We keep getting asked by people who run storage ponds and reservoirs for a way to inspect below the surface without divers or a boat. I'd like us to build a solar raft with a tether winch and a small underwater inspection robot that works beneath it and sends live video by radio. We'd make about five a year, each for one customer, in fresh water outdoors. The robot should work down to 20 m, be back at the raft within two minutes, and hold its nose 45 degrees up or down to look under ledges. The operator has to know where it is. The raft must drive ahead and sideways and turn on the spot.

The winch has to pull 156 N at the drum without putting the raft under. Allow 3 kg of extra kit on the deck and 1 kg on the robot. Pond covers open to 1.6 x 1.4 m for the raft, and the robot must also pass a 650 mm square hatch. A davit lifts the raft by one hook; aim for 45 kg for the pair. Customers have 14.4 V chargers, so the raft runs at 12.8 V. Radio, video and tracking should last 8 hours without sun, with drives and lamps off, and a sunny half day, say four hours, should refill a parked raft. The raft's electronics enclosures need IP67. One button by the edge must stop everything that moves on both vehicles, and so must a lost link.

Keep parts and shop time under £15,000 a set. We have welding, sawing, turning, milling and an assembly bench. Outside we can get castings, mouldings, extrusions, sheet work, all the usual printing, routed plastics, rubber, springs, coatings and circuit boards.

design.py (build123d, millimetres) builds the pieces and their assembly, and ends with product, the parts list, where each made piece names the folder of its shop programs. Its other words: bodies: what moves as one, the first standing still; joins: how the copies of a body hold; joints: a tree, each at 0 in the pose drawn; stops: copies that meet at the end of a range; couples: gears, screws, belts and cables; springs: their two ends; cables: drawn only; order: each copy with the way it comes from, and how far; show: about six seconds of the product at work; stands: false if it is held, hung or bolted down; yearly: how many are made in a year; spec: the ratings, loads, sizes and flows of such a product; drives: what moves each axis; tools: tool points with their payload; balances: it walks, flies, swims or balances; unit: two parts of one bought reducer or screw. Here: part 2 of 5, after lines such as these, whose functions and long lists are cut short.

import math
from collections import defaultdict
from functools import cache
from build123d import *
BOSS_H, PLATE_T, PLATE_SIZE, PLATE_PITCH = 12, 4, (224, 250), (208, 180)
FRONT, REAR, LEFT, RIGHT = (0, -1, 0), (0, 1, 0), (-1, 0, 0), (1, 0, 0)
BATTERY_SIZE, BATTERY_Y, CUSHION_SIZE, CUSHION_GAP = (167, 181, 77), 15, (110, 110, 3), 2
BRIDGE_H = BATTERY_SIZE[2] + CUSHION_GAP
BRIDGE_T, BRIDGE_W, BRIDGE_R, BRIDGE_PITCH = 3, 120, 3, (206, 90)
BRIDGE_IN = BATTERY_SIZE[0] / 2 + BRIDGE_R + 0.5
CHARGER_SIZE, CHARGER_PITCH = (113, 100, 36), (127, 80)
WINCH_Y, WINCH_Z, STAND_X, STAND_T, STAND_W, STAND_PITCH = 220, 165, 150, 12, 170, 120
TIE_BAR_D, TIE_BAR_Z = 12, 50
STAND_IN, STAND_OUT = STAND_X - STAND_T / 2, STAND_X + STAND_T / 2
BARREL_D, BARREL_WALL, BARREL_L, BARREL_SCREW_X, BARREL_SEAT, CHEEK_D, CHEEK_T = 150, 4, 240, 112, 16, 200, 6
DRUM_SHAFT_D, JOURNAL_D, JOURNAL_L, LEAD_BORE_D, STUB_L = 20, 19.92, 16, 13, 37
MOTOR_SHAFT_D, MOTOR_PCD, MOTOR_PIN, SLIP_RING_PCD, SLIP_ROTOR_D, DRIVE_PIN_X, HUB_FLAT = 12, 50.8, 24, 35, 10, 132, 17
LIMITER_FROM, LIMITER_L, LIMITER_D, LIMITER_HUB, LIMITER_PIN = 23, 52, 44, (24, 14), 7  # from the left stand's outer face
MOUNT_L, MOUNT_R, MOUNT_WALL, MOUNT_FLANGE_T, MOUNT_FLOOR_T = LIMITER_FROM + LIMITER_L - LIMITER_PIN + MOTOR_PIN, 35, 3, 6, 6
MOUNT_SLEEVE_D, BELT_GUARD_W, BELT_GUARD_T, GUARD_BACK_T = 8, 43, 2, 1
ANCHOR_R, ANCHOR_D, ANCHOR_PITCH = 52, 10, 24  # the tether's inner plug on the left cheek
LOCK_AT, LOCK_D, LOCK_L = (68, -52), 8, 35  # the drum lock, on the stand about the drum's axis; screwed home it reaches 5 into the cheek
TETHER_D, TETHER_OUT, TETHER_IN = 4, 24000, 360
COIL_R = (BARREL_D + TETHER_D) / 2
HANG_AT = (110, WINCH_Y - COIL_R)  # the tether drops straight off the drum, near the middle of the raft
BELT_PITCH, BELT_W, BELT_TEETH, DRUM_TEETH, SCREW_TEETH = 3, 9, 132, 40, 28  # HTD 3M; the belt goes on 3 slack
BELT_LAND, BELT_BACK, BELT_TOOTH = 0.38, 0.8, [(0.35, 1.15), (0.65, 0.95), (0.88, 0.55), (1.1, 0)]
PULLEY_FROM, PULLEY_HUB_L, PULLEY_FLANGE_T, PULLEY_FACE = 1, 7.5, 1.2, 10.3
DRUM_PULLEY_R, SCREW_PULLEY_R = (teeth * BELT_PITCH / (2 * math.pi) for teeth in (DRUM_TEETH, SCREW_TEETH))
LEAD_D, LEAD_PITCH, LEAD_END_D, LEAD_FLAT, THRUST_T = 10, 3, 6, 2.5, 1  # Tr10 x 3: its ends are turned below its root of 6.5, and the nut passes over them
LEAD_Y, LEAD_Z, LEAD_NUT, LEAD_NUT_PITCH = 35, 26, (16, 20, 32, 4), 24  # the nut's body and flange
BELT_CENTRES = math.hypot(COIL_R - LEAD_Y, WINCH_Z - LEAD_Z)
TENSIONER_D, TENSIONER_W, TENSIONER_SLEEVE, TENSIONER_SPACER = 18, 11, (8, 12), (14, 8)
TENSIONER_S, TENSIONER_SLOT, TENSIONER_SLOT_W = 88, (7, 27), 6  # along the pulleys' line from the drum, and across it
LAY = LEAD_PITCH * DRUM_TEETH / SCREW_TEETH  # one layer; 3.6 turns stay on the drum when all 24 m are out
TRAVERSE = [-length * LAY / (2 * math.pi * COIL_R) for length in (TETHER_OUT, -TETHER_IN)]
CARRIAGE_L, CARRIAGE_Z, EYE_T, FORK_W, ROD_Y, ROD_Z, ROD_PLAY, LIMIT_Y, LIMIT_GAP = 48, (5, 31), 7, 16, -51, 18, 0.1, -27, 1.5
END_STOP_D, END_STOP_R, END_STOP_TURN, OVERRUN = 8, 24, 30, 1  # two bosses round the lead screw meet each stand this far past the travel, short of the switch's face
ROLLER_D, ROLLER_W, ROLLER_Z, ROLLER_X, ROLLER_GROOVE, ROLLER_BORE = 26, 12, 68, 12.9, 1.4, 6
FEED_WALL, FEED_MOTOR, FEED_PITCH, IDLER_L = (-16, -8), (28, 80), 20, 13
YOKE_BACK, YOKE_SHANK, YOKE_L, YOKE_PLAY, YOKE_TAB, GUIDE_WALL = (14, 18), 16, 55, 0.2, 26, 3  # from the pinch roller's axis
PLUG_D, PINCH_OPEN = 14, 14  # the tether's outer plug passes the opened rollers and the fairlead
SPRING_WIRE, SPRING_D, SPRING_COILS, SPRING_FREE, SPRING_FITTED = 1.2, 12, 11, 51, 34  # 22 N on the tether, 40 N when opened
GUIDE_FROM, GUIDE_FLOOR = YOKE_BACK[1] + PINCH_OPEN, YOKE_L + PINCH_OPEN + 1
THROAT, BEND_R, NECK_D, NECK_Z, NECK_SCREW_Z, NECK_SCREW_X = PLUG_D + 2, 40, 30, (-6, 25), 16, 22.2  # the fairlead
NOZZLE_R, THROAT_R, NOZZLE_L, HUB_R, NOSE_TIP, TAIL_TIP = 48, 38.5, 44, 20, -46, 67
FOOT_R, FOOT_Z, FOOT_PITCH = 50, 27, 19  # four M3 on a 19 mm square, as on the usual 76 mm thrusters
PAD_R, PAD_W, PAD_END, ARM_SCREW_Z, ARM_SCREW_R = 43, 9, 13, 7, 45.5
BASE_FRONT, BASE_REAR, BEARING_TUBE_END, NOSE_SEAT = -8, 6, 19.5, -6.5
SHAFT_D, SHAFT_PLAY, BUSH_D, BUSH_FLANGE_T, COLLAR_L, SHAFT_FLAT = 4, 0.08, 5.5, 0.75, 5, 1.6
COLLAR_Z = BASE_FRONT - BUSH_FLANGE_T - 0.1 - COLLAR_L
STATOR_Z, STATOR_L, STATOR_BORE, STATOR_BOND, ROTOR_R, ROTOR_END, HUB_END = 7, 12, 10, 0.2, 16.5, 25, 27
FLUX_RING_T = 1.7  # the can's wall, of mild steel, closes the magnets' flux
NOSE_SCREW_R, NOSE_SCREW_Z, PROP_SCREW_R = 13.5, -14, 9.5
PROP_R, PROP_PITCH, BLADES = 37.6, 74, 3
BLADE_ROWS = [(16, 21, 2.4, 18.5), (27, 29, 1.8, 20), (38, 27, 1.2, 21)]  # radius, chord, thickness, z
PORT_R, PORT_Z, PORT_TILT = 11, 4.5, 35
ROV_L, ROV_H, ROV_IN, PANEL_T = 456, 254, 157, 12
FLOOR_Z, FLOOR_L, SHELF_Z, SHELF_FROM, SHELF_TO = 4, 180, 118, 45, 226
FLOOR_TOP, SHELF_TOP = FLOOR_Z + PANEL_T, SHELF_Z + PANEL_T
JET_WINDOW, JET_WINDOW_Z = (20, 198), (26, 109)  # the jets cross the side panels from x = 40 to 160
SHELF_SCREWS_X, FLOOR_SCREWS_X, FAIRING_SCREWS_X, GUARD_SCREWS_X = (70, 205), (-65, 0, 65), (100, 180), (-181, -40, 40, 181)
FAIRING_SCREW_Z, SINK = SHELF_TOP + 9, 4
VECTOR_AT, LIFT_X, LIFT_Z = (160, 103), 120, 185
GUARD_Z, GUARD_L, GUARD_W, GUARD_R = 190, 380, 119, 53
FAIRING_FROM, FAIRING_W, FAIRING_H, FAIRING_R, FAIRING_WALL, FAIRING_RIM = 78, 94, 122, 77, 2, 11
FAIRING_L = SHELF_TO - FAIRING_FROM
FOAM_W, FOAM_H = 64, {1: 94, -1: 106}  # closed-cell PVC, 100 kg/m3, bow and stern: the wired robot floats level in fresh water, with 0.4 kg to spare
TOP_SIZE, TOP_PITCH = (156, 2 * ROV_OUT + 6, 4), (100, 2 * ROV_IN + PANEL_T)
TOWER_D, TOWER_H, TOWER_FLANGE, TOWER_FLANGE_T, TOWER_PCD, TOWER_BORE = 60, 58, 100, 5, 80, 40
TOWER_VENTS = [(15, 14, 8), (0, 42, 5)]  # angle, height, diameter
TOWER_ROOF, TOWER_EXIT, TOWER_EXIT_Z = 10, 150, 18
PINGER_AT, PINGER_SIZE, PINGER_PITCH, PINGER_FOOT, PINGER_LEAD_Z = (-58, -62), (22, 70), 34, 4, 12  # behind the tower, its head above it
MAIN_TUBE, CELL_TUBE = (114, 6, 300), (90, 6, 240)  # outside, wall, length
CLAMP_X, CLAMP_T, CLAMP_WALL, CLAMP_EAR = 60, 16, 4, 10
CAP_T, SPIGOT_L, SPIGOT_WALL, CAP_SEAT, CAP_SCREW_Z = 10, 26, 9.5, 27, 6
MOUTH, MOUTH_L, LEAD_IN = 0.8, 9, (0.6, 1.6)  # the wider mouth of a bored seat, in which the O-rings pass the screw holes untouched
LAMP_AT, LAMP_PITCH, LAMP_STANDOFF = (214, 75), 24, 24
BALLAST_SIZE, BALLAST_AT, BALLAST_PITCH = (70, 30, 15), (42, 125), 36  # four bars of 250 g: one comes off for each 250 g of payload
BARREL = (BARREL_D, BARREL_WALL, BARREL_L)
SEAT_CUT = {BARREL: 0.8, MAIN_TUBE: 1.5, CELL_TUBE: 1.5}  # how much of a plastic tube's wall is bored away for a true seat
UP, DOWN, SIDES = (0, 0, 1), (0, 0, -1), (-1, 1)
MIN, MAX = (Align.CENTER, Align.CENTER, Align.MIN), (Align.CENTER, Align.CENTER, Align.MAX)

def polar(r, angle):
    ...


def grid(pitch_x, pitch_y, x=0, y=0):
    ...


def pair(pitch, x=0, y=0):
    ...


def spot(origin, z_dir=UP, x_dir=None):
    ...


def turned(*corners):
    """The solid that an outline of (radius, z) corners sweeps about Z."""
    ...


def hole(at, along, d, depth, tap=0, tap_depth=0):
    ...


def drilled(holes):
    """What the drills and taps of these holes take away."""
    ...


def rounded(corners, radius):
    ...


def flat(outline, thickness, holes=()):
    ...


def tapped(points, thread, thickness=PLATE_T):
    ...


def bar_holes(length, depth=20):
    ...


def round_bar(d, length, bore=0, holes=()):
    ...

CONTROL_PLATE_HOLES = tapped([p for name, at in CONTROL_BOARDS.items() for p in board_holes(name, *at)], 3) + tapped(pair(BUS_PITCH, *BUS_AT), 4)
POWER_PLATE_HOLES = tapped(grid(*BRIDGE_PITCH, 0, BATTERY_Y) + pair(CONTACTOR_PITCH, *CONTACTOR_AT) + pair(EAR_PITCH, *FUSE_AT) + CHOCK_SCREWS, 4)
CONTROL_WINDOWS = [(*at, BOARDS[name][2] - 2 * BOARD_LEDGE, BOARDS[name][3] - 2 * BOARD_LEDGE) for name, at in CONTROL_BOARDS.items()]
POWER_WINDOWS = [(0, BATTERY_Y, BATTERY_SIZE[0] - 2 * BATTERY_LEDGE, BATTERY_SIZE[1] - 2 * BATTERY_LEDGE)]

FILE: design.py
def plate_outline(windows):
    with BuildSketch() as plate:
        RectangleRounded(*PLATE_SIZE, 8)
        with Locations(grid(*PLATE_PITCH)):
            Circle(2.25, mode=Mode.SUBTRACT)
        for x, y, length, width in windows:
            with Locations((x, y)):
                RectangleRounded(length, width, 8, mode=Mode.SUBTRACT)
    return plate.sketch


def make_control_plate():
    return flat(plate_outline(CONTROL_WINDOWS), PLATE_T, CONTROL_PLATE_HOLES)


def make_power_plate():
    return flat(plate_outline(POWER_WINDOWS), PLATE_T, POWER_PLATE_HOLES)


def cushion_outline():
    with BuildSketch() as cushion:
        RectangleRounded(*CUSHION_SIZE[:2], 8)
    return cushion.sketch


def make_battery_cushion():
    return flat(cushion_outline(), CUSHION_SIZE[2])


BRIDGE_END = BRIDGE_PITCH[0] / 2 + 8


def make_battery_bridge():
    """A hat that holds the battery down and carries the charge controller."""
    top, x = BRIDGE_H, BRIDGE_IN
    with BuildPart() as part:
        with BuildSketch(Plane.XZ) as hat:
            half = [(x, top), (x, 0), (BRIDGE_END, 0), (BRIDGE_END, BRIDGE_T), (x + BRIDGE_T, BRIDGE_T), (x + BRIDGE_T, top + BRIDGE_T)]
            Polygon(*half, *[(-u, v) for u, v in reversed(half)], align=None)
            for corners, r in (((half[0], half[4]), BRIDGE_R), ((half[1], half[5]), BRIDGE_R + BRIDGE_T)):
                fillet([v for v in hat.vertices() if any(math.dist((abs(v.X), v.Y), c) < 0.01 for c in corners)], r)
        extrude(amount=BRIDGE_W / 2, both=True)
        with Locations(grid(*BRIDGE_PITCH)):
            Cylinder(2.25, 10, mode=Mode.SUBTRACT)
        add(drilled(BRIDGE_HOLES), mode=Mode.SUBTRACT)
    return part.part


BRIDGE_HOLES = [hole((x, y, BRIDGE_H + BRIDGE_T), DOWN, 2.5, BRIDGE_T + 4, 3, BRIDGE_T + 2) for x, y in grid(*CHARGER_PITCH)]


# ---------------------------------------------------------------- winch
MOTOR_SCREWS = [polar(MOTOR_PCD / 2, a) for a in (90, 210, 330)]
SLIP_RING_SCREWS = [polar(SLIP_RING_PCD / 2, a) for a in (30, 150, 270)]
MOUNT_SCREWS = [polar(MOUNT_R + 14, a) for a in (30, 150, 310)]  # where a driver passes the motor
ROD_AT, LIMIT_AT, LEAD_AT = ((y - COIL_R, z - WINCH_Z) for y, z in ((ROD_Y, ROD_Z), (LIMIT_Y, ROD_Z), (LEAD_Y, LEAD_Z)))
TIE_BARS = [(0, TIE_BAR_Z - WINCH_Z), ROD_AT]  # the carriage's eyes slide on the one beside the lead screw, and its fork on the other
STAND_HOLES = [hole((k * STAND_PITCH / 2, -WINCH_Z, STAND_T / 2), REAR, 5, 27, 6, 22) for k in SIDES] + [{**hole((*LIMIT_AT, STAND_T), DOWN, 7, STAND_T + 5, 8, STAND_T + 2), "pitch": 1}, hole((*LOCK_AT, STAND_T), DOWN, 6.8, STAND_T + 5, LOCK_D, STAND_T + 2)]
STAND_BORES = [(0, 0, 23), (*LEAD_AT, LEAD_END_D + 2), *[(*p, 6.6) for p in TIE_BARS], *[(*p, 3.3) for p in MOUNT_SCREWS], *[(*p, 2.3) for p in SLIP_RING_SCREWS],
               (-COIL_R, NECK_SCREW_Z - WINCH_Z, 9)]  # the last lets a driver reach the fairlead's screw


def across_belt(offset):
    """On a stand: where the tensioner is when it stands this far to the near side of the pulleys' line."""
    x, y, _ = Vector(LEAD_AT).normalized()
    return TENSIONER_S * x + offset * y, TENSIONER_S * y - offset * x


STAND_SLOT = [across_belt(offset) for offset in TENSIONER_SLOT]


def tensioner_way(width):
    return SlotCenterPoint((Vector(STAND_SLOT[0]) + Vector(STAND_SLOT[1])) / 2, STAND_SLOT[1], width)


def stand_outline():
    """About the drum's axis; its near foot runs on to carry the level wind."""
    half, toe = [(STAND_W / 2, 0), (STAND_W / 2, 30), (38, 52), (82, 105), (48, WINCH_Z + 42)], ROD_AT[0] - 14
    with BuildSketch() as stand:
        with Locations((0, -WINCH_Z)):
            add(rounded(half + [(-u, v) for u, v in reversed(half[2:])] + [(-STAND_W / 2, 34), (toe, 32), (toe, 0)], 6))
            add(rounded([(0, 66), (48, 108), (22, 124), (-22, 124), (-48, 108)], 6), mode=Mode.SUBTRACT)
    return stand.sketch


def routed(outline, thickness, bores=(), sinks=(), holes=()):
    """A routed panel: bores (x, y, d) go through, sinks (x, y, d) take screw heads in its upper face, holes go into its edges."""
    with BuildPart() as part:
        extrude(outline, amount=thickness, dir=UP)
        for d in {b[2] for b in bores}:
            with Locations([b[:2] for b in bores if b[2] == d]):
                Cylinder(d / 2, thickness, align=MIN, mode=Mode.SUBTRACT)
        for d in {s[2] for s in sinks}:
            with Locations([(*s[:2], thickness) for s in sinks if s[2] == d]):
                Cylinder(d / 2, SINK, align=MAX, mode=Mode.SUBTRACT)
        if holes:
            add(drilled(holes), mode=Mode.SUBTRACT)
    return part.part


def make_winch_stand():
    with BuildPart() as part:
        add(routed(stand_outline(), STAND_T, STAND_BORES, holes=STAND_HOLES))
        with BuildSketch():
            tensioner_way(TENSIONER_SLOT_W)
        extrude(amount=STAND_T, mode=Mode.SUBTRACT)
    return part.part


def make_fairlead():
    """A bell mouth under the carriage: the tether touches it only when the robot pulls to one side."""
    r, wall, (low, top) = THROAT / 2, (NECK_D - THROAT) / 2, NECK_Z
    rim = low - BEND_R
    with BuildPart() as part:
        with BuildSketch(Plane.XZ):
            with BuildLine():
                Polyline((r + wall, low), (r + wall, top - 1), (r + wall - 1, top), (r + 1, top), (r, top - 1), (r, low))
                RadiusArc((r, low), (r + BEND_R, rim), -BEND_R)
                ThreePointArc((r + BEND_R, rim), (r + BEND_R + wall / 2, rim + wall / 2), (r + BEND_R, rim + wall))
                RadiusArc((r + BEND_R, rim + wall), (r + wall, low), BEND_R - wall)
            make_face()
        revolve(axis=Axis.Z)
        with Locations(spot((0, 0, NECK_SCREW_Z), RIGHT)):
            Cylinder(2.15, NECK_D, align=MIN, mode=Mode.SUBTRACT)
    return part.part


LEAD_SHOULDER = STAND_IN - THRUST_T - 1.15  # a steel washer lies between each shoulder and its bush's flange
CARRIAGE_SEATS = [{**hole((CARRIAGE_L / 2, COIL_R, TIE_BAR_Z), LEFT, TIE_BAR_D - 0.2, CARRIAGE_L + 5), "ream": TIE_BAR_D + ROD_PLAY}]
FEED_SCREWS = [(ROLLER_X, ROLLER_Z + z) for z, _ in pair(FEED_PITCH)]
NUT_SCREWS = [(LEAD_Y + y, LEAD_Z) for y, _ in pair(LEAD_NUT_PITCH)]


def make_carriage():
    (low, high), (wall_out, wall_in), half = CARRIAGE_Z, FEED_WALL, CARRIAGE_L / 2
    nut_top, eye = LEAD_Z + LEAD_NUT[2] / 2 - 2, TIE_BAR_D / 2 + 6
    mouth, floor, guide = -ROLLER_X - GUIDE_FROM, -ROLLER_X - GUIDE_FLOOR, YOKE_SHANK / 2 + GUIDE_WALL
    with BuildPart() as part:
        with BuildSketch(Plane.YZ):
            add(rounded([(LIMIT_Y - 9, low), (LEAD_Y + 18, low), (LEAD_Y + 18, nut_top), (LEAD_Y - 18, nut_top), (LEAD_Y - 22, high), (LIMIT_Y - 9, high)], 4))
        extrude(amount=half, both=True)
        with BuildSketch(Plane.YZ.offset(-half), Plane.YZ.offset(half - EYE_T)):  # the two eyes
            add(rounded([(LEAD_Y + 12, low + 8), (COIL_R + eye, TIE_BAR_Z - eye), (COIL_R + eye, TIE_BAR_Z + eye), (COIL_R - 16, TIE_BAR_Z + eye), (LEAD_Y + 4, nut_top - 2)], 5))
        extrude(amount=EYE_T)
        for side, travel in zip(SIDES, TRAVERSE):  # the end stops
            with BuildSketch(Plane.YZ.offset(side * half)):
                with Locations((LEAD_Y, LEAD_Z)):
                    with PolarLocations(END_STOP_R, 2, END_STOP_TURN):
                        Circle(END_STOP_D / 2)
            extrude(amount=side * (STAND_IN - OVERRUN - half) - HANG_AT[0] - travel)
        with BuildSketch(Plane.YZ):  # the fork
            add(rounded([(ROD_Y - 10, low), (LIMIT_Y, low), (LIMIT_Y, high), (ROD_Y - 10, high)], 3))
            with Locations((ROD_Y - 10, ROD_Z)):
                SlotCenterToCenter(22, TIE_BAR_D + 0.4, mode=Mode.SUBTRACT)
        extrude(amount=FORK_W / 2, both=True)
        with BuildSketch(Plane.XZ.offset(-wall_in)):  # the feed motor's wall
            add(rounded([(-20, high - 5), (half, high - 5), (half + 4, ROLLER_Z), (half, ROLLER_Z + 17), (-3, ROLLER_Z + 17), (-3, ROLLER_Z - 18)], 3))
        extrude(amount=wall_in - wall_out)
        with BuildSketch(Plane.XZ):  # the arm and the yoke's guide, which pass through the left stand's waist
            Polygon((-PLUG_D - 1, high - 8), (-PLUG_D - 1, high + 4), (-26, ROLLER_Z - 15), (mouth, ROLLER_Z - 15), (mouth, ROLLER_Z + guide), (floor - GUIDE_WALL, ROLLER_Z + guide),
                    (floor - GUIDE_WALL, ROLLER_Z - guide), (mouth - 24, ROLLER_Z - guide), (-half - 14, high + 13), (-half, high - 8), align=None)
        extrude(amount=guide, both=True)
        with BuildSketch(Plane((floor, 0, ROLLER_Z), REAR, RIGHT)):
            Rectangle(YOKE_SHANK + 2 * YOKE_PLAY, YOKE_SHANK + 2 * YOKE_PLAY)
        extrude(amount=mouth - floor, mode=Mode.SUBTRACT)
        with Locations(spot((floor, 0, ROLLER_Z), LEFT)):  # it drains
            Cylinder(2.5, GUIDE_WALL, align=MIN, mode=Mode.SUBTRACT)
        with Locations(spot((ROLLER_X, wall_in, ROLLER_Z), FRONT)):
            Cylinder(6.15, wall_in - wall_out, align=MIN, mode=Mode.SUBTRACT)
        with Locations([spot((x, wall_in, z), FRONT) for x, z in FEED_SCREWS]):
            Cylinder(1.7, wall_in - wall_out, align=MIN, mode=Mode.SUBTRACT)
        with Locations([spot((x, wall_in - 3, z), REAR) for x, z in FEED_SCREWS]):  # for the heads, and the driver's way to them
            Cylinder(3, COIL_R, align=MIN, mode=Mode.SUBTRACT)
        r = NECK_D / 2 + 0.15
        add(turned((0, low), (r + 1, low), (r, low + 1), (r, NECK_Z[1]), (THROAT / 2 + 1, NECK_Z[1]), (THROAT / 2 + 1, high), (0, high)), mode=Mode.SUBTRACT)
        for y, z, d in ((COIL_R, TIE_BAR_Z, TIE_BAR_D + ROD_PLAY), (LIMIT_Y, ROD_Z, 3.3), (LEAD_Y, LEAD_Z, LEAD_NUT[0] + 0.3), *[(*p, 2.3) for p in NUT_SCREWS]):
            with Locations(spot((0, y, z), LEFT)):
                Cylinder(d / 2, CARRIAGE_L, mode=Mode.SUBTRACT)
        with Locations(spot((0, 0, NECK_SCREW_Z), RIGHT)):  # this screw's tip pins the fairlead
            Cylinder(1.65, half, align=MIN, mode=Mode.SUBTRACT)
        with Locations(spot((NECK_SCREW_X, 0, NECK_SCREW_Z), RIGHT)):
            Cylinder(4.5, half, align=MIN, mode=Mode.SUBTRACT)
    return part.part


def make_pinch_yoke():
    """About the pinch roller's axis, which is Y. Its shank slides in the carriage, and a thumb on its tab pushes it open against the spring."""
    (near, far), half, cheek = YOKE_BACK, YOKE_SHANK / 2, IDLER_L / 2
    with BuildPart() as part:
        with BuildSketch():
            Polygon((-YOKE_L, half - 1), (1 - YOKE_L, half), (-far, half), (-far, 2 * half), (0, 2 * half), (0, cheek), (-near, cheek), (-near, -YOKE_TAB), (-far, -YOKE_TAB),
                    (-far, -half), (1 - YOKE_L, -half), (-YOKE_L, 1 - half), align=None)
        extrude(amount=half, both=True)
        with Locations(spot((0, cheek, 0), REAR)):
            Cylinder(half - 1, 14, align=MIN)
            Cylinder(1.65, 14, align=MIN, mode=Mode.SUBTRACT)
        with Locations(spot((SPRING_FITTED - GUIDE_FLOOR, 0, 0), LEFT)):
            Cylinder(SPRING_D / 2 + 0.4, SPRING_FITTED, align=MIN, mode=Mode.SUBTRACT)
    return part.part


def make_pinch_spring():
    return ring(SPRING_D, SPRING_D - 2 * SPRING_WIRE, 0, SPRING_FITTED)


def make_lead_screw():
    """Its longer end, toward -z, takes the pulley."""
    r, shoulder = LEAD_END_D / 2 - 0.03, LEAD_SHOULDER
    start, end = -STAND_OUT - PULLEY_FROM - PULLEY_L, STAND_OUT - 1
    with BuildPart() as part:
        add(turned((0, start), (r - 0.5, start), (r, start + 0.5), (r, -shoulder), (LEAD_D / 2, -shoulder), (LEAD_D / 2, shoulder), (r, shoulder), (r, end - 0.5), (r - 0.5, end), (0, end)))
        with Locations((LEAD_FLAT + 1, 0, start)):
            Box(2, LEAD_END_D, PULLEY_L, align=MIN, mode=Mode.SUBTRACT)
    return part.part


def make_lead_nut():
    d, length, flange, flange_t = LEAD_NUT
    with BuildPart() as part:
        add(flanged_bush(LEAD_D + 0.1, d, length, flange, flange_t))
        with Locations(pair(LEAD_NUT_PITCH)):
            Cylinder(1.6, flange_t, align=MIN, mode=Mode.SUBTRACT)
    return part.part


PULLEY_L = PULLEY_HUB_L + 2 * PULLEY_FLANGE_T + PULLEY_FACE


def belt_legs(offset):
    """Clockwise round the drum's pulley, the tensioner and the screw's pulley, which lies along +x: each wheel's middle and pitch radius, the heading at which the belt comes, its wrap, and its run to the next."""
    wheels = [(Vector(0, 0), DRUM_PULLEY_R), (Vector(TENSIONER_S, offset), -TENSIONER_D / 2 - BELT_BACK), (Vector(BELT_CENTRES, 0), SCREW_PULLEY_R)]
    runs = []
    for (a, r1), (b, r2) in zip(wheels, wheels[1:] + wheels[:1]):
        lean = math.asin((r1 - r2) / (b - a).length)
        runs.append((math.atan2(b.Y - a.Y, b.X - a.X) - lean, (b - a).length * math.cos(lean)))
    return [(middle, r, comes, r * (comes - leaves) % (abs(r) * math.tau), run) for (middle, r), (comes, _), (leaves, run) in zip(wheels, runs[-1:] + runs, runs)]


def taut_offset():
    """Where in its slot the tensioner has taken up the belt's slack."""
    tight, slack = TENSIONER_SLOT[0], TENSIONER_SLOT[1] - 3
    while slack - tight > 1e-6:
        middle = (tight + slack) / 2
        tight, slack = (middle, slack) if sum(wrap + run for *_, wrap, run in belt_legs(middle)) > BELT_TEETH * BELT_PITCH else (tight, middle)
    return tight


TENSIONER_OFFSET = taut_offset()
BELT = belt_legs(TENSIONER_OFFSET)
BELT_STARTS = [sum(wrap + run for *_, wrap, run in BELT[:i]) for i in range(len(BELT))]


def on_belt(s, h):
    """The point s along the belt from where it meets the drum's pulley, and h outside its pitch line."""
    start, (middle, r, comes, wrap, _) = [leg for leg in zip(BELT_STARTS, BELT) if leg[0] <= s][-1]
    heading = math.degrees(comes - min(s - start, wrap) / r)
    return tuple(middle + Vector(polar(r + h, heading + 90)) + Vector(polar(max(s - start - wrap, 0), heading)))[:2]


def make_belt():
    half = [(u, -BELT_LAND - depth) for u, depth in BELT_TOOTH]
    tooth = [(-u, h) for u, h in reversed(half)] + half
    arcs = [[on_belt(start + k * wrap / 2, BELT_BACK) for k in range(3)] for start, (*_, wrap, _) in zip(BELT_STARTS, BELT)]
    with BuildPart() as part:
        with BuildSketch():
            with BuildLine():
                for arc, following in zip(arcs, arcs[1:] + arcs[:1]):
                    ThreePointArc(*arc)
                    Line(arc[-1], following[0])
            make_face()
            Polygon(*reversed([on_belt((k + 0.5) * BELT_PITCH + u, h) for k in range(BELT_TEETH) for u, h in tooth]), align=None, mode=Mode.SUBTRACT)
        extrude(amount=BELT_W / 2, both=True)
    return part.part


def pulley(teeth, bore, leg, flanged):
    """Its hub's end lies on z = 0 and its set screw along +y."""
    _, r, comes, *_ = BELT[leg]
    first = 90 + math.degrees(comes - (BELT_PITCH / 2 - BELT_STARTS[leg]) / r)
    with BuildPart() as part:
        Cylinder(bore / 2 + 6, PULLEY_HUB_L, align=MIN)
        with BuildSketch(Plane.XY.offset(PULLEY_HUB_L)):
            Circle(r - BELT_LAND)
            with PolarLocations(r - BELT_LAND, teeth, first):
                SlotOverall(2.6, 2.1, mode=Mode.SUBTRACT)
        extrude(amount=PULLEY_L - PULLEY_HUB_L)
        if flanged:
            with Locations((0, 0, PULLEY_HUB_L), (0, 0, PULLEY_L - PULLEY_FLANGE_T)):
                Cylinder(r + 2.5, PULLEY_FLANGE_T, align=MIN)
        Cylinder(bore / 2, PULLEY_L, align=MIN, mode=Mode.SUBTRACT)
        with Locations(spot((0, 0, PULLEY_HUB_L / 2), REAR)):
            Cylinder(2, r, align=MIN, mode=Mode.SUBTRACT)
    return part.part


def make_drum_pulley():
    """Its two flanges keep the belt in line."""
    return pulley(DRUM_TEETH, MOTOR_SHAFT_D, 0, True)


def make_screw_pulley():
    """It has no flanges, so that the slack belt slides onto it."""
    return pulley(SCREW_TEETH, LEAD_END_D, 2, False)


def make_tensioner():
    return ring(TENSIONER_D, TENSIONER_SLEEVE[0] + 0.1, -TENSIONER_W / 2, TENSIONER_W / 2)


def make_feed_motor():
    """Its face lies on z = 0 and its body behind it."""
    (d, length), r = FEED_MOTOR, ROLLER_BORE / 2
    with BuildPart() as part:
        add(turned((0, -length), (d / 2 - 2, -length), (d / 2, 2 - length), (d / 2, 0), (6, 0), (6, 3), (r + 0.03, 3), (r + 0.03, -12), (0, -12)))
        with Locations(pair(FEED_PITCH)):
            Cylinder(1.5, 7, align=MAX, mode=Mode.SUBTRACT)
    return part.part


def d_shaft(low, high, flat_from):
    with BuildPart() as part:
        add(turned((0, low), (ROLLER_BORE / 2, low), (ROLLER_BORE / 2, high), (0, high)))
        with Locations((ROLLER_BORE / 2, 0, flat_from)):
            Box(1, ROLLER_BORE, high - flat_from, align=MIN, mode=Mode.SUBTRACT)
    return part.part


def make_feed_motor_shaft():
    return d_shaft(-11.9, ROLLER_W / 2 - FEED_WALL[0], -ROLLER_W / 2 - FEED_WALL[0])


def roller(bore):
    with BuildPart() as part:
        Cylinder(ROLLER_D / 2, ROLLER_W)
        Torus(ROLLER_D / 2 - ROLLER_GROOVE + TETHER_D / 2, TETHER_D / 2, mode=Mode.SUBTRACT)
        add(bore, mode=Mode.SUBTRACT)
    return part.part


def make_feed_roller():
    return roller(d_shaft(-ROLLER_W, ROLLER_W, -ROLLER_W))


def make_pinch_roller():
    return roller(round_bar(ROLLER_BORE, 2 * ROLLER_W))


def make_limit_switch():
    """M8 x 1; its sensing face lies on z = 0. It is set with a feeler gauge while the carriage stands on its end stop."""
    return turned((0, 0), (3.5, 0), (4, 0.5), (4, 40), (3, 41), (3, 46), (0, 46))


def make_drum_lock():
    """A knob screw, drawn back as in use; before a lift it is screwed home into a hole of the drum's cheek."""
    r = LOCK_D / 2
    with BuildPart() as part:
        add(turned((0, -LOCK_L), (r - 1, -LOCK_L), (r, 1 - LOCK_L), (r, 0), (7, 0), (7, 6), (16, 8), (16, 18), (14, 20), (0, 20)))
        with PolarLocations(18, 6):
            Cylinder(5, 30, align=MIN, mode=Mode.SUBTRACT)
    return part.part


def make_torque_limiter():
    (hub, hub_l), r = LIMITER_HUB, MOTOR_SHAFT_D / 2
    half = [(r, LIMITER_L / 2), (hub / 2, LIMITER_L / 2), (hub / 2, LIMITER_L / 2 - hub_l), (LIMITER_D / 2 - 1, LIMITER_L / 2 - hub_l), (LIMITER_D / 2, LIMITER_L / 2 - hub_l - 1)]
    with BuildPart() as part:
        add(turned(*half, *[(u, -z) for u, z in reversed(half)]))
        with Locations([spot((0, 0, k * (LIMITER_L / 2 - LIMITER_PIN)), LEFT) for k in SIDES]):
            Cylinder(2.5, hub + 2, mode=Mode.SUBTRACT)
    return part.part

def belt_way(wall):
    """The room for the belt and its tensioner, with this wall round it."""
    with BuildSketch() as way:
        SlotCenterPoint(Vector(LEAD_AT) / 2, LEAD_AT, BELT_GUARD_W + 2 * wall)
        tensioner_way(TENSIONER_D + 3 + 2 * wall)
    return way.sketch


def mount_outline():
    with BuildSketch() as outline:
        Circle(MOUNT_R + 2)
        add(belt_way(BELT_GUARD_T))
        for at in MOUNT_SCREWS:
            SlotCenterPoint(Vector(at) / 2, at, 14)
        with Locations(MOUNT_SCREWS):
            Circle(2.25, mode=Mode.SUBTRACT)
    return outline.sketch


def guard_back_outline():
    """It shuts the belt guard against the stand's window, and clears the pulleys' hubs and the tensioner's spacer."""
    with BuildSketch() as back:
        add(mount_outline())
        with Locations((0, 0), LEAD_AT):
            Circle(13, mode=Mode.SUBTRACT)
        with Locations((Vector(STAND_SLOT[0]) + Vector(STAND_SLOT[1])) / 2):
            SlotCenterToCenter(math.dist(*STAND_SLOT), TENSIONER_SPACER[0] + 1, math.degrees(math.atan2(*LEAD_AT[::-1])) + 90, mode=Mode.SUBTRACT)
    return back.sketch


def make_guard_back():
    return flat(guard_back_outline(), GUARD_BACK_T)


def make_motor_mount():
    """A bell round pulley and limiter, with a guard over the belt; the stand's face lies on z = 0, and the motor on the bell's floor."""
    bore, floor, guard = MOUNT_R - MOUNT_WALL, MOUNT_FLOOR_T - MOUNT_L, PULLEY_FROM + PULLEY_L + 3
    rim = Plane.XY.offset(-GUARD_BACK_T)
    with BuildPart() as part:
        with BuildSketch(rim):
            add(mount_outline())
        extrude(amount=GUARD_BACK_T - MOUNT_FLANGE_T)
        add(turned((0, -MOUNT_FLANGE_T), (MOUNT_R + 2, -MOUNT_FLANGE_T), (MOUNT_R, -MOUNT_FLANGE_T - 2), (MOUNT_R, -MOUNT_L), (0, -MOUNT_L)))
        with BuildSketch(rim):
            add(belt_way(BELT_GUARD_T))
        extrude(amount=GUARD_BACK_T - guard - BELT_GUARD_T)
        with BuildSketch():
            add(belt_way(0))
        extrude(amount=-guard, mode=Mode.SUBTRACT)
        add(turned((0, 0), (bore, 0), (bore, floor), (10, floor), (10, -MOUNT_L), (0, -MOUNT_L)), mode=Mode.SUBTRACT)
        with Locations([(x, y, -MOUNT_L) for x, y in MOTOR_SCREWS]):
            Cylinder(MOUNT_SLEEVE_D / 2 + 0.1, MOUNT_FLOOR_T, align=MIN, mode=Mode.SUBTRACT)
        with BuildSketch(Plane.XZ):  # slots to the limiter's pins, too narrow for a finger
            with Locations((0, -LIMITER_FROM - LIMITER_L / 2 - 6)):
                SlotOverall(LIMITER_L - 6, 9, rotation=90)
        extrude(amount=MOUNT_R + 1, both=True, mode=Mode.SUBTRACT)
    return part.part


def make_tether_coupling():
    """Plug and socket, mated; the tether's cord is cast into the plug."""
    r = ANCHOR_D / 2
    half = [(0, 26), (3, 26), (r - 0.5, 18), (r, 17)]
    return turned(*half, *[(u, -z) for u, z in reversed(half)])


def make_anchor_clamp():
    """A saddle over the tether's coupling; its feet lie on z = 0."""
    r, strip = ANCHOR_D / 2, 1
    with BuildPart() as part:
        with BuildSketch(Plane.XZ):
            with Locations((0, r)):
                Circle(r + strip)
            Rectangle(2 * (r + strip), r, align=(Align.CENTER, Align.MIN))
            Rectangle(ANCHOR_PITCH + 10, strip, align=(Align.CENTER, Align.MIN))
            with Locations((0, r)):
                Circle(r, mode=Mode.SUBTRACT)
                Rectangle(2 * r, 3 * r, align=(Align.CENTER, Align.MAX), mode=Mode.SUBTRACT)
        extrude(amount=6, both=True)
        with Locations(pair(ANCHOR_PITCH)):
            Cylinder(2.25, 4, mode=Mode.SUBTRACT)
    return part.part


TIE_BAR_HOLES = bar_holes(2 * STAND_IN, 16)


def make_tie_bar():
    return round_bar(TIE_BAR_D, 2 * STAND_IN, holes=TIE_BAR_HOLES)


BARREL_SCREWS = [(k * BARREL_SCREW_X, a) for k in SIDES for a in (0, 120, 240)]
LEAD_IN_X = 92
BARREL_HOLES = [{**hole((*polar(BARREL_D / 2, a), z), (*polar(-1, a), 0), 4.5, BARREL_WALL + 2), "countersink": 9.4} for z, a in BARREL_SCREWS]  # the heads lie flush under the turns
CHEEK_SPIGOT = BARREL_D / 2 - BARREL_WALL + SEAT_CUT[BARREL] - 0.25


def seat_profile(tube, depth, mouth):
    """From a tube's end inward: lead-in, bored seat, and the step to the raw bore."""
    d, wall, length = tube
    r = d / 2 - wall + SEAT_CUT[tube]
    lead_in = [(r + MOUTH + LEAD_IN[0], length / 2), (r + MOUTH, length / 2 - LEAD_IN[1])] if mouth > LEAD_IN[1] else [(r + MOUTH, length / 2)]
    return [*lead_in, (r + MOUTH, length / 2 - mouth), (r, length / 2 - mouth - 2.5), (r, length / 2 - depth), (d / 2 - wall, length / 2 - depth)]


def seated_tube(tube, depth, mouth, holes):
    half = [(tube[0] / 2, tube[2] / 2), *seat_profile(tube, depth, mouth)]
    with BuildPart() as part:
        add(turned(*half, *[(r, -z) for r, z in reversed(half)]))
        add(drilled(holes), mode=Mode.SUBTRACT)
    return part.part


def make_drum_barrel():
    return seated_tube(BARREL, BARREL_SEAT, 0.5, BARREL_HOLES)


ANCHOR_SCREWS = pair(ANCHOR_PITCH, ANCHOR_R - 4)
ANCHOR_SLOT, ANCHOR_LEAD = 75, (30, -50)  # the angle at which the tether comes through the cheek, and where the lead goes back in


def make_drum_cheek():
    """z = 0 lies on the barrel's end; the spigot goes into the barrel, the hub runs against the bush."""
    spigot, hub, bore = CHEEK_SPIGOT, STAND_IN - BARREL_L / 2 - 1.8, DRUM_SHAFT_D / 2 + 0.1
    with BuildPart() as part:
        add(turned((bore, -10), (18, -10), (18, 2), (spigot - 9, 2), (spigot - 9, -15), (spigot - 1, -15), (spigot, -14), (spigot, 0), (CHEEK_D / 2 - 1, 0), (CHEEK_D / 2, 1),
                   (CHEEK_D / 2, CHEEK_T - 1), (CHEEK_D / 2 - 1, CHEEK_T), (18, CHEEK_T), (18, hub - 3), (15, hub), (bore + 0.6, hub), (bore, hub - 0.6)))
        with PolarLocations(41, 6, 30):
            with Locations((0, 0, 2)):
                Box(48, 3, 10, align=MAX)
        with Locations([(x, y, CHEEK_T) for x, y in ANCHOR_SCREWS]):
            Cylinder(4.5, 12, align=MAX)
            Cylinder(1.65, 12, align=MAX, mode=Mode.SUBTRACT)
        with BuildSketch():
            SlotArc(CenterArc((0, 0), BARREL_D / 2 + ANCHOR_D / 2 + 1, ANCHOR_SLOT - 10, 20), ANCHOR_D + 1)
            with Locations(ANCHOR_LEAD):
                Circle(ANCHOR_D / 2 + 1)
            with PolarLocations(math.hypot(*LOCK_AT), 4, 45):  # the drum lock enters one of these
                Circle(LOCK_D / 2 + 0.5)
        extrude(amount=CHEEK_T, mode=Mode.SUBTRACT)
        add(drilled([hole((*polar(spigot, a), BARREL_SCREW_X - BARREL_L / 2), (*polar(-1, a), 0), 5, 12) for a in (0, 120, 240)]), mode=Mode.SUBTRACT)
        with Locations([(k * (HUB_FLAT + 1), 0, CHEEK_T) for k in SIDES]):
            Box(2, 20, hub, align=MIN, mode=Mode.SUBTRACT)
        add(drilled([hole((HUB_FLAT, 0, DRIVE_PIN_X - BARREL_L / 2), LEFT, 5.3, 2 * HUB_FLAT + 1)]), mode=Mode.SUBTRACT)
    return part.part


SHAFT_HALF, STUB_FROM, LEAD_BORE_L = STAND_OUT - 1, STAND_OUT + PULLEY_FROM, 70
DRUM_SHAFT_HOLES = [hole((DRUM_SHAFT_D / 2, 0, -DRIVE_PIN_X), LEFT, 5.1, DRUM_SHAFT_D + 1), hole((0, DRUM_SHAFT_D / 2, LEAD_IN_X), FRONT, 10, 10),
                    hole((MOTOR_SHAFT_D / 2, 0, -STAND_OUT - LIMITER_FROM - LIMITER_PIN), LEFT, 5.1, MOTOR_SHAFT_D + 1)]


def shaft_end(end):
    """From the end's face inward; the left end has a stub for pulley and limiter."""
    r, stub, tip = JOURNAL_D / 2, MOTOR_SHAFT_D / 2 - 0.02, STUB_FROM + STUB_L
    corners = [(r - 1, SHAFT_HALF), (r, SHAFT_HALF - 1)] if end > 0 else [(stub - 0.5, tip), (stub, tip - 0.5), (stub, STUB_FROM), (r - 1, STUB_FROM), (r, STUB_FROM - 1)]
    return [(u, end * z) for u, z in (*corners, (r, SHAFT_HALF - JOURNAL_L), (DRUM_SHAFT_D / 2, SHAFT_HALF - JOURNAL_L))]


def make_drum_shaft():
    with BuildPart() as part:
        add(turned((0, SHAFT_HALF), *shaft_end(1), *reversed(shaft_end(-1)), (0, -STUB_FROM - STUB_L)))
        add(drilled([hole((0, 0, SHAFT_HALF), DOWN, LEAD_BORE_D, LEAD_BORE_L), *DRUM_SHAFT_HOLES]), mode=Mode.SUBTRACT)
    return part.part


def make_tether_coil():
    first, end = 0.1 - BARREL_L / 2, HANG_AT[0] + LAY / 2
    ridges = [p for i in range(int((end - first) / LAY)) for p in ((COIL_R + 0.8, end - i * LAY), (COIL_R + 2, end - (i + 0.5) * LAY))]
    return turned((BARREL_D / 2, end), *ridges, (COIL_R + 0.8, first), (BARREL_D / 2, first))


def make_winch_motor():
    """Worm gear motor; its three M6 bosses stand on z = 0 and the body lies behind them."""
    with BuildPart() as part:
        with Locations(MOTOR_SCREWS):
            Cylinder(7, 12, align=MAX)
        with Locations((0, 0, -4)):
            Cylinder(42, 36, align=MAX)
        with Locations(spot((-36, 20, -34), FRONT)):
            Cylinder(17, 60, align=MIN)
        with Locations(spot((-36, -40, -34), FRONT)):
            Cylinder(30, 100, align=MIN)
        Cylinder(MOTOR_SHAFT_D / 2, 24, align=MAX, mode=Mode.SUBTRACT)
        with Locations(MOTOR_SCREWS):
            Cylinder(3, 11, align=MAX, mode=Mode.SUBTRACT)
    return part.part


def make_winch_motor_shaft():
    with BuildPart() as part:
        with Locations((0, 0, -23.9)):
            Cylinder(MOTOR_SHAFT_D / 2 - 0.02, 58, align=MIN)
        with Locations(spot((0, 0, MOTOR_PIN), LEFT)):
            Cylinder(2.55, MOTOR_SHAFT_D + 2, mode=Mode.SUBTRACT)
    return part.part


def make_slip_ring():
    with BuildPart() as part:
        add(turned((SLIP_ROTOR_D / 2 + 0.03, 0), (22, 0), (22, 2.5), (11, 2.5), (11, 30), (0, 30), (0, 12), (SLIP_ROTOR_D / 2 + 0.03, 12)))
        with Locations(SLIP_RING_SCREWS):
            Cylinder(1.7, 6, mode=Mode.SUBTRACT)
    return part.part


def make_slip_ring_rotor():
    return turned((0, -10), (SLIP_ROTOR_D / 2, -10), (SLIP_ROTOR_D / 2, 11.9), (0, 11.9))


def make_slip_ring_sleeve():
    """Soft, so that it turns the rotor and leaves the drum's load to the bush."""
    return ring(LEAD_BORE_D + 0.2, SLIP_ROTOR_D - 0.2, -9, -4)


def flanged_bush(bore, outside, length, flange, flange_t):
    """The flange's underside lies on z = 0."""
    end = flange_t - length
    return turned((bore / 2, end), (outside / 2 - 0.3, end), (outside / 2, end + 0.5), (outside / 2, 0), (flange / 2, 0), (flange / 2, flange_t), (bore / 2, flange_t))


# ---------------------------------------------------------------- thruster
FOOT_HOLES = [(x, z) for x, z in grid(FOOT_PITCH, FOOT_PITCH, 0, FOOT_Z)]
ARMS = (0, 90, 180, 270)


def port(side):
    """Where the cable leaves the stator, and its way out through the base."""
    angle = 90 - 45 * side
    return Vector(*polar(PORT_R, angle), PORT_Z), Vector(*polar(math.cos(math.radians(PORT_TILT)), angle), -math.sin(math.radians(PORT_TILT)))


def make_nozzle():
    with BuildPart() as part:
        with BuildSketch(Plane.XZ):
            with BuildLine():
                RadiusArc((THROAT_R, 12), (45, 0), -15)
                RadiusArc((45, 0), (NOZZLE_R, 3), -3)
                Polyline((NOZZLE_R, 3), (NOZZLE_R, 11), (45.5, 20), (45.5, NOZZLE_L), (43.5, NOZZLE_L))
                RadiusArc((43.5, NOZZLE_L), (THROAT_R, 32), -17)
                Line((THROAT_R, 32), (THROAT_R, 12))
            make_face()
        revolve(axis=Axis.Z)
        with BuildSketch(Plane((0, FOOT_R, FOOT_Z), (1, 0, 0), FRONT)):
            RectangleRounded(FOOT_PITCH + 10, FOOT_PITCH + 10, 5)
        extrude(amount=FOOT_R - 42)
        with BuildSketch(Plane.XZ):  # tail cone, hollow toward the propeller's screws
            with BuildLine():
                Polyline((0, 50), (8, 46), (HUB_R - 2.5, 36), (HUB_R - 2.5, HUB_END + 1), (HUB_R, HUB_END + 1), (HUB_R, 35))
                RadiusArc((HUB_R, 35), (1.5, TAIL_TIP), -40)
                Polyline((1.5, TAIL_TIP), (0, TAIL_TIP), (0, 50))
            make_face()
        revolve(axis=Axis.Z)
        for angle in ARMS:
            with BuildSketch(Plane.XZ.rotated((0, 0, angle + 45))):
                Polygon((HUB_R - 1.5, 30), (42, 30), (42, 39), (HUB_R - 2.5, 40), align=None)
            extrude(amount=1.2, both=True)
            with Locations(Rot(0, 0, angle) * Pos(PAD_R - 5.9, 0, PAD_END)):  # pocket for an arm's pad
                Box(12, PAD_W + 0.4, PAD_END + 1, align=MAX, mode=Mode.SUBTRACT)
            with Locations(Rot(0, 0, angle) * spot((ARM_SCREW_R, 0, ARM_SCREW_Z), (1, 0, 0))):
                Cylinder(3, 6, align=MIN, mode=Mode.SUBTRACT)
                Cylinder(1.6, 6, mode=Mode.SUBTRACT)
        with Locations([spot((x, FOOT_R, z), REAR) for x, z in FOOT_HOLES]):
            Cylinder(2, 7, align=MAX, mode=Mode.SUBTRACT)
    return part.part


def make_motor_base():
    seat = STATOR_BORE / 2 - STATOR_BOND
    with BuildPart() as part:
        add(turned((BUSH_D / 2, BASE_FRONT), (HUB_R - 2, BASE_FRONT), (HUB_R - 2, NOSE_SEAT), (HUB_R, NOSE_SEAT), (HUB_R, BASE_REAR), (HUB_R - 3, BASE_REAR), (HUB_R - 3, 0.5),
                   (6, 0.5), (6, STATOR_Z), (seat, STATOR_Z), (seat, BEARING_TUBE_END - 0.3), (seat - 0.3, BEARING_TUBE_END), (BUSH_D / 2, BEARING_TUBE_END)))
        for angle in ARMS:
            with BuildSketch(Plane.XZ.rotated((0, 0, angle))):
                Polygon((HUB_R - 1, -6), (HUB_R + 0.5, -6), (35, 2), (35, 12), (HUB_R + 0.5, 5.5), (HUB_R - 1, 5.5), align=None)
            extrude(amount=1.6, both=True)
            with Locations(Rot(0, 0, angle) * Pos(PAD_R - 4.5, 0, PAD_END)):
                Box(9, PAD_W, PAD_END - 1.5, align=MAX)
            with Locations(Rot(0, 0, angle) * spot((PAD_R, 0, ARM_SCREW_Z), (1, 0, 0))):
                Cylinder(1.15, 8, align=MAX, mode=Mode.SUBTRACT)
        with Locations(pair(2 * NOSE_SCREW_R)):
            Cylinder(1.15, 18, mode=Mode.SUBTRACT)
        for side in SIDES:  # one port takes the cable, the other floods the motor
            start, way = port(side)
            with Locations(spot(start, way)):
                Cylinder(3.4, 20, align=MIN, mode=Mode.SUBTRACT)
    return part.part


BUSH_SEATS = [{**hole((0, 0, BEARING_TUBE_END), DOWN, BUSH_D - 0.2, BEARING_TUBE_END - BASE_FRONT + 3), "ream": BUSH_D}]  # H7, in line


def make_nose_cone():
    with BuildPart() as part:
        with BuildSketch(Plane.XZ):
            with BuildLine():
                Polyline((0, -36), (8, -26), (8, BASE_FRONT - 0.1), (HUB_R - 1.8, BASE_FRONT - 0.1), (HUB_R - 1.8, NOSE_SEAT), (HUB_R, NOSE_SEAT), (HUB_R, -18))
                RadiusArc((HUB_R, -18), (2, NOSE_TIP), 31)
                Polyline((2, NOSE_TIP), (0, NOSE_TIP), (0, -36))
            make_face()
        revolve(axis=Axis.Z)
        with Locations([(x, y, NOSE_SCREW_Z) for x, y in pair(2 * NOSE_SCREW_R)]):
            Cylinder(3.1, 30, align=MAX, mode=Mode.SUBTRACT)
            Cylinder(1.6, 14, mode=Mode.SUBTRACT)
    return part.part


def propeller(hand):
    with BuildPart() as blade:
        for r, chord, thickness, z in BLADE_ROWS:
            with BuildSketch(Plane.YZ.offset(r)):
                with Locations((0, z)):
                    SlotOverall(chord, thickness, rotation=hand * math.degrees(math.atan(PROP_PITCH / (2 * math.pi * r))))
        loft()
        Cylinder(PROP_R, 2 * HUB_END + 10, mode=Mode.INTERSECT)
    with BuildPart() as part:
        with Locations((0, 0, HUB_END)):
            Cylinder(HUB_R, HUB_END - BASE_REAR - 0.8, align=MAX)
        with PolarLocations(0, BLADES):
            add(blade.part)
        add(turned((0, 0), (ROTOR_R + 0.6, 0), (ROTOR_R + 0.6, BASE_REAR + 0.8), (ROTOR_R + 0.1, BASE_REAR + 1.5), (ROTOR_R + 0.1, ROTOR_END), (0, ROTOR_END)), mode=Mode.SUBTRACT)
        with Locations([(x, y, HUB_END) for x, y in pair(2 * PROP_SCREW_R)]):
            Cylinder(1.7, 6, mode=Mode.SUBTRACT)
    return part.part


def make_right_propeller():
    return propeller(1)


def make_left_propeller():
    return propeller(-1)


def make_stator():
    with BuildPart() as part:
        with BuildSketch(Plane.XY.offset(STATOR_Z)):
            Circle(13)
            with PolarLocations(12, 9):
                Rectangle(6, 1.6, mode=Mode.SUBTRACT)
            Circle(STATOR_BORE / 2, mode=Mode.SUBTRACT)
        extrude(amount=STATOR_L)
    return part.part


def make_rotor():
    r, boss, tip = (SHAFT_D - SHAFT_PLAY) / 2, BEARING_TUBE_END + BUSH_FLANGE_T + 0.1, COLLAR_Z - 1.2
    with BuildPart() as part:
        add(turned((0, tip), (r - 0.3, tip), (r, tip + 0.3), (r, boss), (4.5, boss), (4.5, ROTOR_END - 4), (ROTOR_R - FLUX_RING_T, ROTOR_END - 4), (ROTOR_R - FLUX_RING_T, STATOR_Z), (ROTOR_R, STATOR_Z), (ROTOR_R, ROTOR_END), (0, ROTOR_END)))
        with BuildSketch(Plane.XY.offset(STATOR_Z)):  # twelve magnets
            with PolarLocations(14.3, 12):
                Rectangle(1.8, 5.6)
        extrude(amount=STATOR_L)
        with Locations((SHAFT_FLAT + 1, 0, tip)):
            Box(2, 6, COLLAR_L + 1.2, align=MIN, mode=Mode.SUBTRACT)
        with Locations([(x, y, ROTOR_END) for x, y in pair(2 * PROP_SCREW_R)]):
            Cylinder(1.5, 4, align=MAX, mode=Mode.SUBTRACT)
    return part.part


COLLAR_D = 10
COLLAR_HOLES = [hole((COLLAR_D / 2, 0, COLLAR_L / 2), LEFT, 2.5, 5.5, 3, 4.5)]


def make_shaft_collar():
    r = COLLAR_D / 2
    with BuildPart() as part:
        add(turned((SHAFT_D / 2, 0), (r, 0), (r, COLLAR_L - 0.3), (r - 0.3, COLLAR_L), (SHAFT_D / 2, COLLAR_L)))
        add(drilled(COLLAR_HOLES), mode=Mode.SUBTRACT)
    return part.part


# ---------------------------------------------------------------- underwater robot
def both_ends(xs):
    return [side * x for side in SIDES for x in xs]


EDGE_SCREWS = [*[(x, SHELF_Z + PANEL_T / 2) for x in both_ends(SHELF_SCREWS_X)], *[(x, FLOOR_Z + PANEL_T / 2) for x in FLOOR_SCREWS_X], *[(x, FAIRING_SCREW_Z) for x in both_ends(FAIRING_SCREWS_X)]]
LIFT_SCREWS = [p for side in SIDES for p in grid(FOOT_PITCH, FOOT_PITCH, side * LIFT_X, LIFT_Z)]
LAMP_SCREWS = [(side * LAMP_AT[0], LAMP_AT[1] + k * LAMP_PITCH / 2) for side in SIDES for k in SIDES]
GUARD_SCREWS = [(x, GUARD_Z) for x in GUARD_SCREWS_X]
SIDE_BORES = [(*p, 4.5) for p in EDGE_SCREWS + GUARD_SCREWS] + [(*p, 3.4) for p in LIFT_SCREWS + LAMP_SCREWS]
SIDE_SINKS = [(*p, 9) for p in GUARD_SCREWS] + [(*p, 7) for p in LIFT_SCREWS + LAMP_SCREWS]


def edge_hole(at, along):
    return hole(at, along, 3.3, 19)


SIDE_HOLES = [edge_hole((k * TOP_PITCH[0] / 2, ROV_H, PANEL_T / 2), FRONT) for k in SIDES]


def side_outline():
    half = [(190, 0), (ROV_L / 2, 36), (ROV_L / 2, 160), (150, ROV_H)]
    jets = [(side * sum(JET_WINDOW) / 2, sum(JET_WINDOW_Z) / 2, JET_WINDOW[1] - JET_WINDOW[0], JET_WINDOW_Z[1] - JET_WINDOW_Z[0]) for side in SIDES]
    with BuildSketch() as panel:
        add(rounded(half + [(-x, z) for x, z in reversed(half)], 20))
        for x, z, length, height in (*jets, (0, 160, 110, 36), (0, 216, 76, 32)):
            with Locations((x, z)):
                RectangleRounded(length, height, 14, mode=Mode.SUBTRACT)
    return panel.sketch


def make_side_panel():
    """Its upper face is the inner one."""
    return routed(side_outline(), PANEL_T, SIDE_BORES, SIDE_SINKS, SIDE_HOLES)


def clamp_pitch(tube):
    return tube[0] + 2 * CLAMP_WALL + CLAMP_EAR


VECTOR_SCREWS = [(VECTOR_AT[0] + x, side * VECTOR_AT[1] + y) for side in SIDES for x, y in (polar(FOOT_PITCH / math.sqrt(2), a) for a in ARMS)]
SHELF_BORES = [(*p, 3.4) for p in VECTOR_SCREWS] + [(CLAMP_X, k * clamp_pitch(MAIN_TUBE) / 2, 4.5) for k in SIDES]
SHELF_SINKS = [(*p, 7) for p in VECTOR_SCREWS]
SHELF_HOLES = [edge_hole((x, side * ROV_IN, PANEL_T / 2), (0, -side, 0)) for x in SHELF_SCREWS_X for side in SIDES]


def shelf_outline():
    half = [(SHELF_FROM, ROV_IN), (SHELF_TO, ROV_IN), (SHELF_TO, 60), (135, 60)]
    with BuildSketch() as shelf:
        add(rounded(half + [(x, -y) for x, y in reversed(half)], 6))
        for y, width in ((0, 96), (106, 66), (-106, 66)):
            with Locations((102, y)):
                RectangleRounded(42, width, 10, mode=Mode.SUBTRACT)
    return shelf.sketch


def make_thruster_shelf():
    return routed(shelf_outline(), PANEL_T, SHELF_BORES, SHELF_SINKS, SHELF_HOLES)


BALLAST_SCREWS = [p for x, y in grid(2 * BALLAST_AT[0], 2 * BALLAST_AT[1]) for p in pair(BALLAST_PITCH, x, y)]
CELL_CLAMP_SCREWS = grid(2 * CLAMP_X, clamp_pitch(CELL_TUBE))
FLOOR_BORES = [(*p, 4.5) for p in BALLAST_SCREWS + CELL_CLAMP_SCREWS]
FLOOR_HOLES = [edge_hole((x, side * ROV_IN, PANEL_T / 2), (0, -side, 0)) for x in FLOOR_SCREWS_X for side in SIDES]


def floor_outline():
    with BuildSketch() as floor:
        RectangleRounded(FLOOR_L, 2 * ROV_IN, 6)
        RectangleRounded(76, 180, 14, mode=Mode.SUBTRACT)
    return floor.sketch


def make_floor_panel():
    return routed(floor_outline(), PANEL_T, FLOOR_BORES, holes=FLOOR_HOLES)


GUARD_HOLES = [edge_hole((x, 0, PANEL_T / 2), REAR) for x in GUARD_SCREWS_X]


def guard_outline():
    with BuildSketch() as guard:
        with Locations((0, GUARD_W / 2)):
            Rectangle(GUARD_L, GUARD_W)
        fillet(guard.vertices().group_by(Axis.Y)[-1], 66)
        with Locations([(k * LIFT_X, 0) for k in SIDES]):
            SlotCenterToCenter(2 * FOOT_R, 2 * GUARD_R, rotation=90, mode=Mode.SUBTRACT)
        with Locations((0, 64)):
            RectangleRounded(100, 76, 16, mode=Mode.SUBTRACT)
    return guard.sketch


def make_thruster_guard():
    return routed(guard_outline(), PANEL_T, holes=GUARD_HOLES)


TOWER_SCREWS = [polar(TOWER_PCD / 2, a) for a in range(0, 360, 60)]
PINGER_SCREWS = [(0, y) for y, _ in pair(PINGER_PITCH)]
TOP_HOLES = tapped(TOWER_SCREWS + [(PINGER_AT[0], PINGER_AT[1] + y) for _, y in PINGER_SCREWS], 3, TOP_SIZE[2])


def top_outline():
    with BuildSketch() as top:
        RectangleRounded(*TOP_SIZE[:2], 6)
        with Locations(grid(*TOP_PITCH)):
            Circle(2.25, mode=Mode.SUBTRACT)
    return top.sketch


def make_top_plate():
    return flat(top_outline(), TOP_SIZE[2], TOP_HOLES)


TOWER_PROFILE = [(TOWER_FLANGE / 2, 0), (TOWER_FLANGE / 2, TOWER_FLANGE_T), (TOWER_D / 2, TOWER_FLANGE_T), (TOWER_D / 2, TOWER_H - 12), (TOWER_D / 2 - 12, TOWER_H)]
TOWER_HOLES = [hole((*p, TOWER_FLANGE_T), DOWN, 3.4, TOWER_FLANGE_T + 1) for p in TOWER_SCREWS]
TOWER_HOLES += [hole((*polar(TOWER_D / 2, a), z), (*polar(-1, a), 0), d, 14) for a, z, d in ((TOWER_EXIT, TOWER_EXIT_Z, 10), *TOWER_VENTS)]


def make_tether_tower():
    with BuildPart() as part:
        add(turned((TOWER_BORE / 2, 0), *TOWER_PROFILE, (6, TOWER_H), (6, TOWER_H - TOWER_ROOF), (TOWER_BORE / 2, TOWER_H - TOWER_ROOF)))
        add(drilled(TOWER_HOLES), mode=Mode.SUBTRACT)
    return part.part


def make_tether_socket():
    with BuildPart() as part:
        add(turned((0, -15), (5.3, -15), (6, -14.3), (6, 3), (5, 3), (5, 9.5), (4.5, 10), (0, 10)))
        with BuildSketch():
            RegularPolygon(7.5, 6, major_radius=False)
        extrude(amount=3)
    return part.part


def make_tether_grip():
    """The tether's plug; its sleeve screws onto the socket and takes the pull."""
    return turned((5, 3), (PLUG_D / 2, 3), (PLUG_D / 2, 14), (3.5, 24), (TETHER_D / 2, 24), (TETHER_D / 2, 11), (5, 11))


def make_pinger():
    """Its foot lies on z = 0, and its lead leaves along -x."""
    d, height = PINGER_SIZE
    with BuildPart() as part:
        Cylinder(d / 2, height, align=MIN)
        fillet(part.edges().group_by(Axis.Z)[-1], 6)
        with BuildSketch():
            SlotCenterToCenter(PINGER_PITCH, 12, rotation=90)
            with Locations(PINGER_SCREWS):
                Circle(1.7, mode=Mode.SUBTRACT)
        extrude(amount=PINGER_FOOT)
        with Locations(spot((0, 0, PINGER_LEAD_Z), LEFT)):
            Cylinder(4, d / 2 + 8, align=MIN)
    return part.part


def fairing_body(inset, sunk):
    length, height = FAIRING_L - inset, FAIRING_H - inset
    with BuildPart() as part:
        with BuildSketch(Plane.XZ):
            with BuildLine():
                Polyline((length, FAIRING_H - FAIRING_R), (length, -sunk), (inset, -sunk), (inset, height), (FAIRING_L - FAIRING_R, height))
                RadiusArc((FAIRING_L - FAIRING_R, height), (length, FAIRING_H - FAIRING_R), FAIRING_R - inset)
            make_face()
        extrude(amount=FAIRING_W / 2 - inset, both=True)
        fillet([e for e in part.edges() if abs(abs(e.center().Y) - FAIRING_W / 2 + inset) < 0.01 and e.center().X > inset + 1 and e.center().Z > 1], 14 - inset)
    return part.part


def make_fairing():
    with BuildPart() as part:
        add(fairing_body(0, 0))
        add(fairing_body(FAIRING_WALL, 1), mode=Mode.SUBTRACT)
        for x in FAIRING_SCREWS_X:
            for side in SIDES:
                with Locations(spot((x - FAIRING_FROM, side * FAIRING_W / 2, FAIRING_SCREW_Z - SHELF_TOP), (0, side, 0))):
                    Cylinder(5.5, FAIRING_RIM, align=MAX)
                    Cylinder(1.65, FAIRING_RIM, align=MAX, mode=Mode.SUBTRACT)
        with Locations([spot((0, k * (FOAM_W / 2 + 3), FAIRING_H - FAIRING_WALL - 3), LEFT) for k in SIDES]):  # lets the air out
            Cylinder(2, 2 * FAIRING_WALL + 2, mode=Mode.SUBTRACT)
    return part.part


def foam_section(end):
    """From the upper corner of a fairing's room; one corner is sawn off to clear its curve."""
    length, bevel = FAIRING_L - 2 * FAIRING_WALL - 1, FAIRING_R - FAIRING_WALL
    return [(0, 0), (0, -FOAM_H[end]), (length, -FOAM_H[end]), (length, -bevel), (length - bevel, 0)]


def foam(end):
    with BuildPart() as part:
        with BuildSketch():
            Polygon(*foam_section(end), align=None)
        extrude(amount=FOAM_W / 2, both=True)
    return part.part


def make_bow_foam():
    return foam(1)


def make_stern_foam():
    return foam(-1)


def tube_holes(tube):
    """Two screws at each end keep the caps in; they lie outside the O-rings, where a key reaches them in the built robot."""
    d, wall, length = tube
    return [hole((*polar(d / 2, a), k * (length / 2 - CAP_SCREW_Z)), (*polar(-1, a), 0), 3.4, wall + 1) for k in SIDES for a in CAP_SCREWS[tube]]


CAP_SCREWS, BATTERY_PORTS = {MAIN_TUBE: (60, 120), CELL_TUBE: (240, 300)}, pair(22)


def pressure_tube(tube):
    return seated_tube(tube, CAP_SEAT, MOUTH_L, tube_holes(tube))


def make_main_tube():
    return pressure_tube(MAIN_TUBE)


def make_battery_tube():
    return pressure_tube(CELL_TUBE)


def spigot_r(tube):
    return tube[0] / 2 - tube[1] + SEAT_CUT[tube] - 0.1


def cap_profile(tube):
    """From the cap's outer face at z = -CAP_T to the spigot's end; the tube stops on z = 0."""
    r, s = tube[0] / 2, spigot_r(tube)
    return [(r, -CAP_T), (r, 0), (s + MOUTH, 0), (s + MOUTH, MOUTH_L - 0.5), (s, MOUTH_L + 1.5), (s, SPIGOT_L - 1.5), (s - 0.8, SPIGOT_L)]


def cap_holes(tube):
    return [hole((*polar(spigot_r(tube) + MOUTH, a), CAP_SCREW_Z), (*polar(-1, a), 0), 2.5, 6.5, 3, 5.5) for a in CAP_SCREWS[tube]]


def port_holes(points):
    return [hole((*p, -CAP_T), UP, 8.5, CAP_T + 5, 10, CAP_T + 3) for p in points]  # M10 x 1.5 penetrators


def pry_r(tube):
    return spigot_r(tube) + MOUTH + 0.3
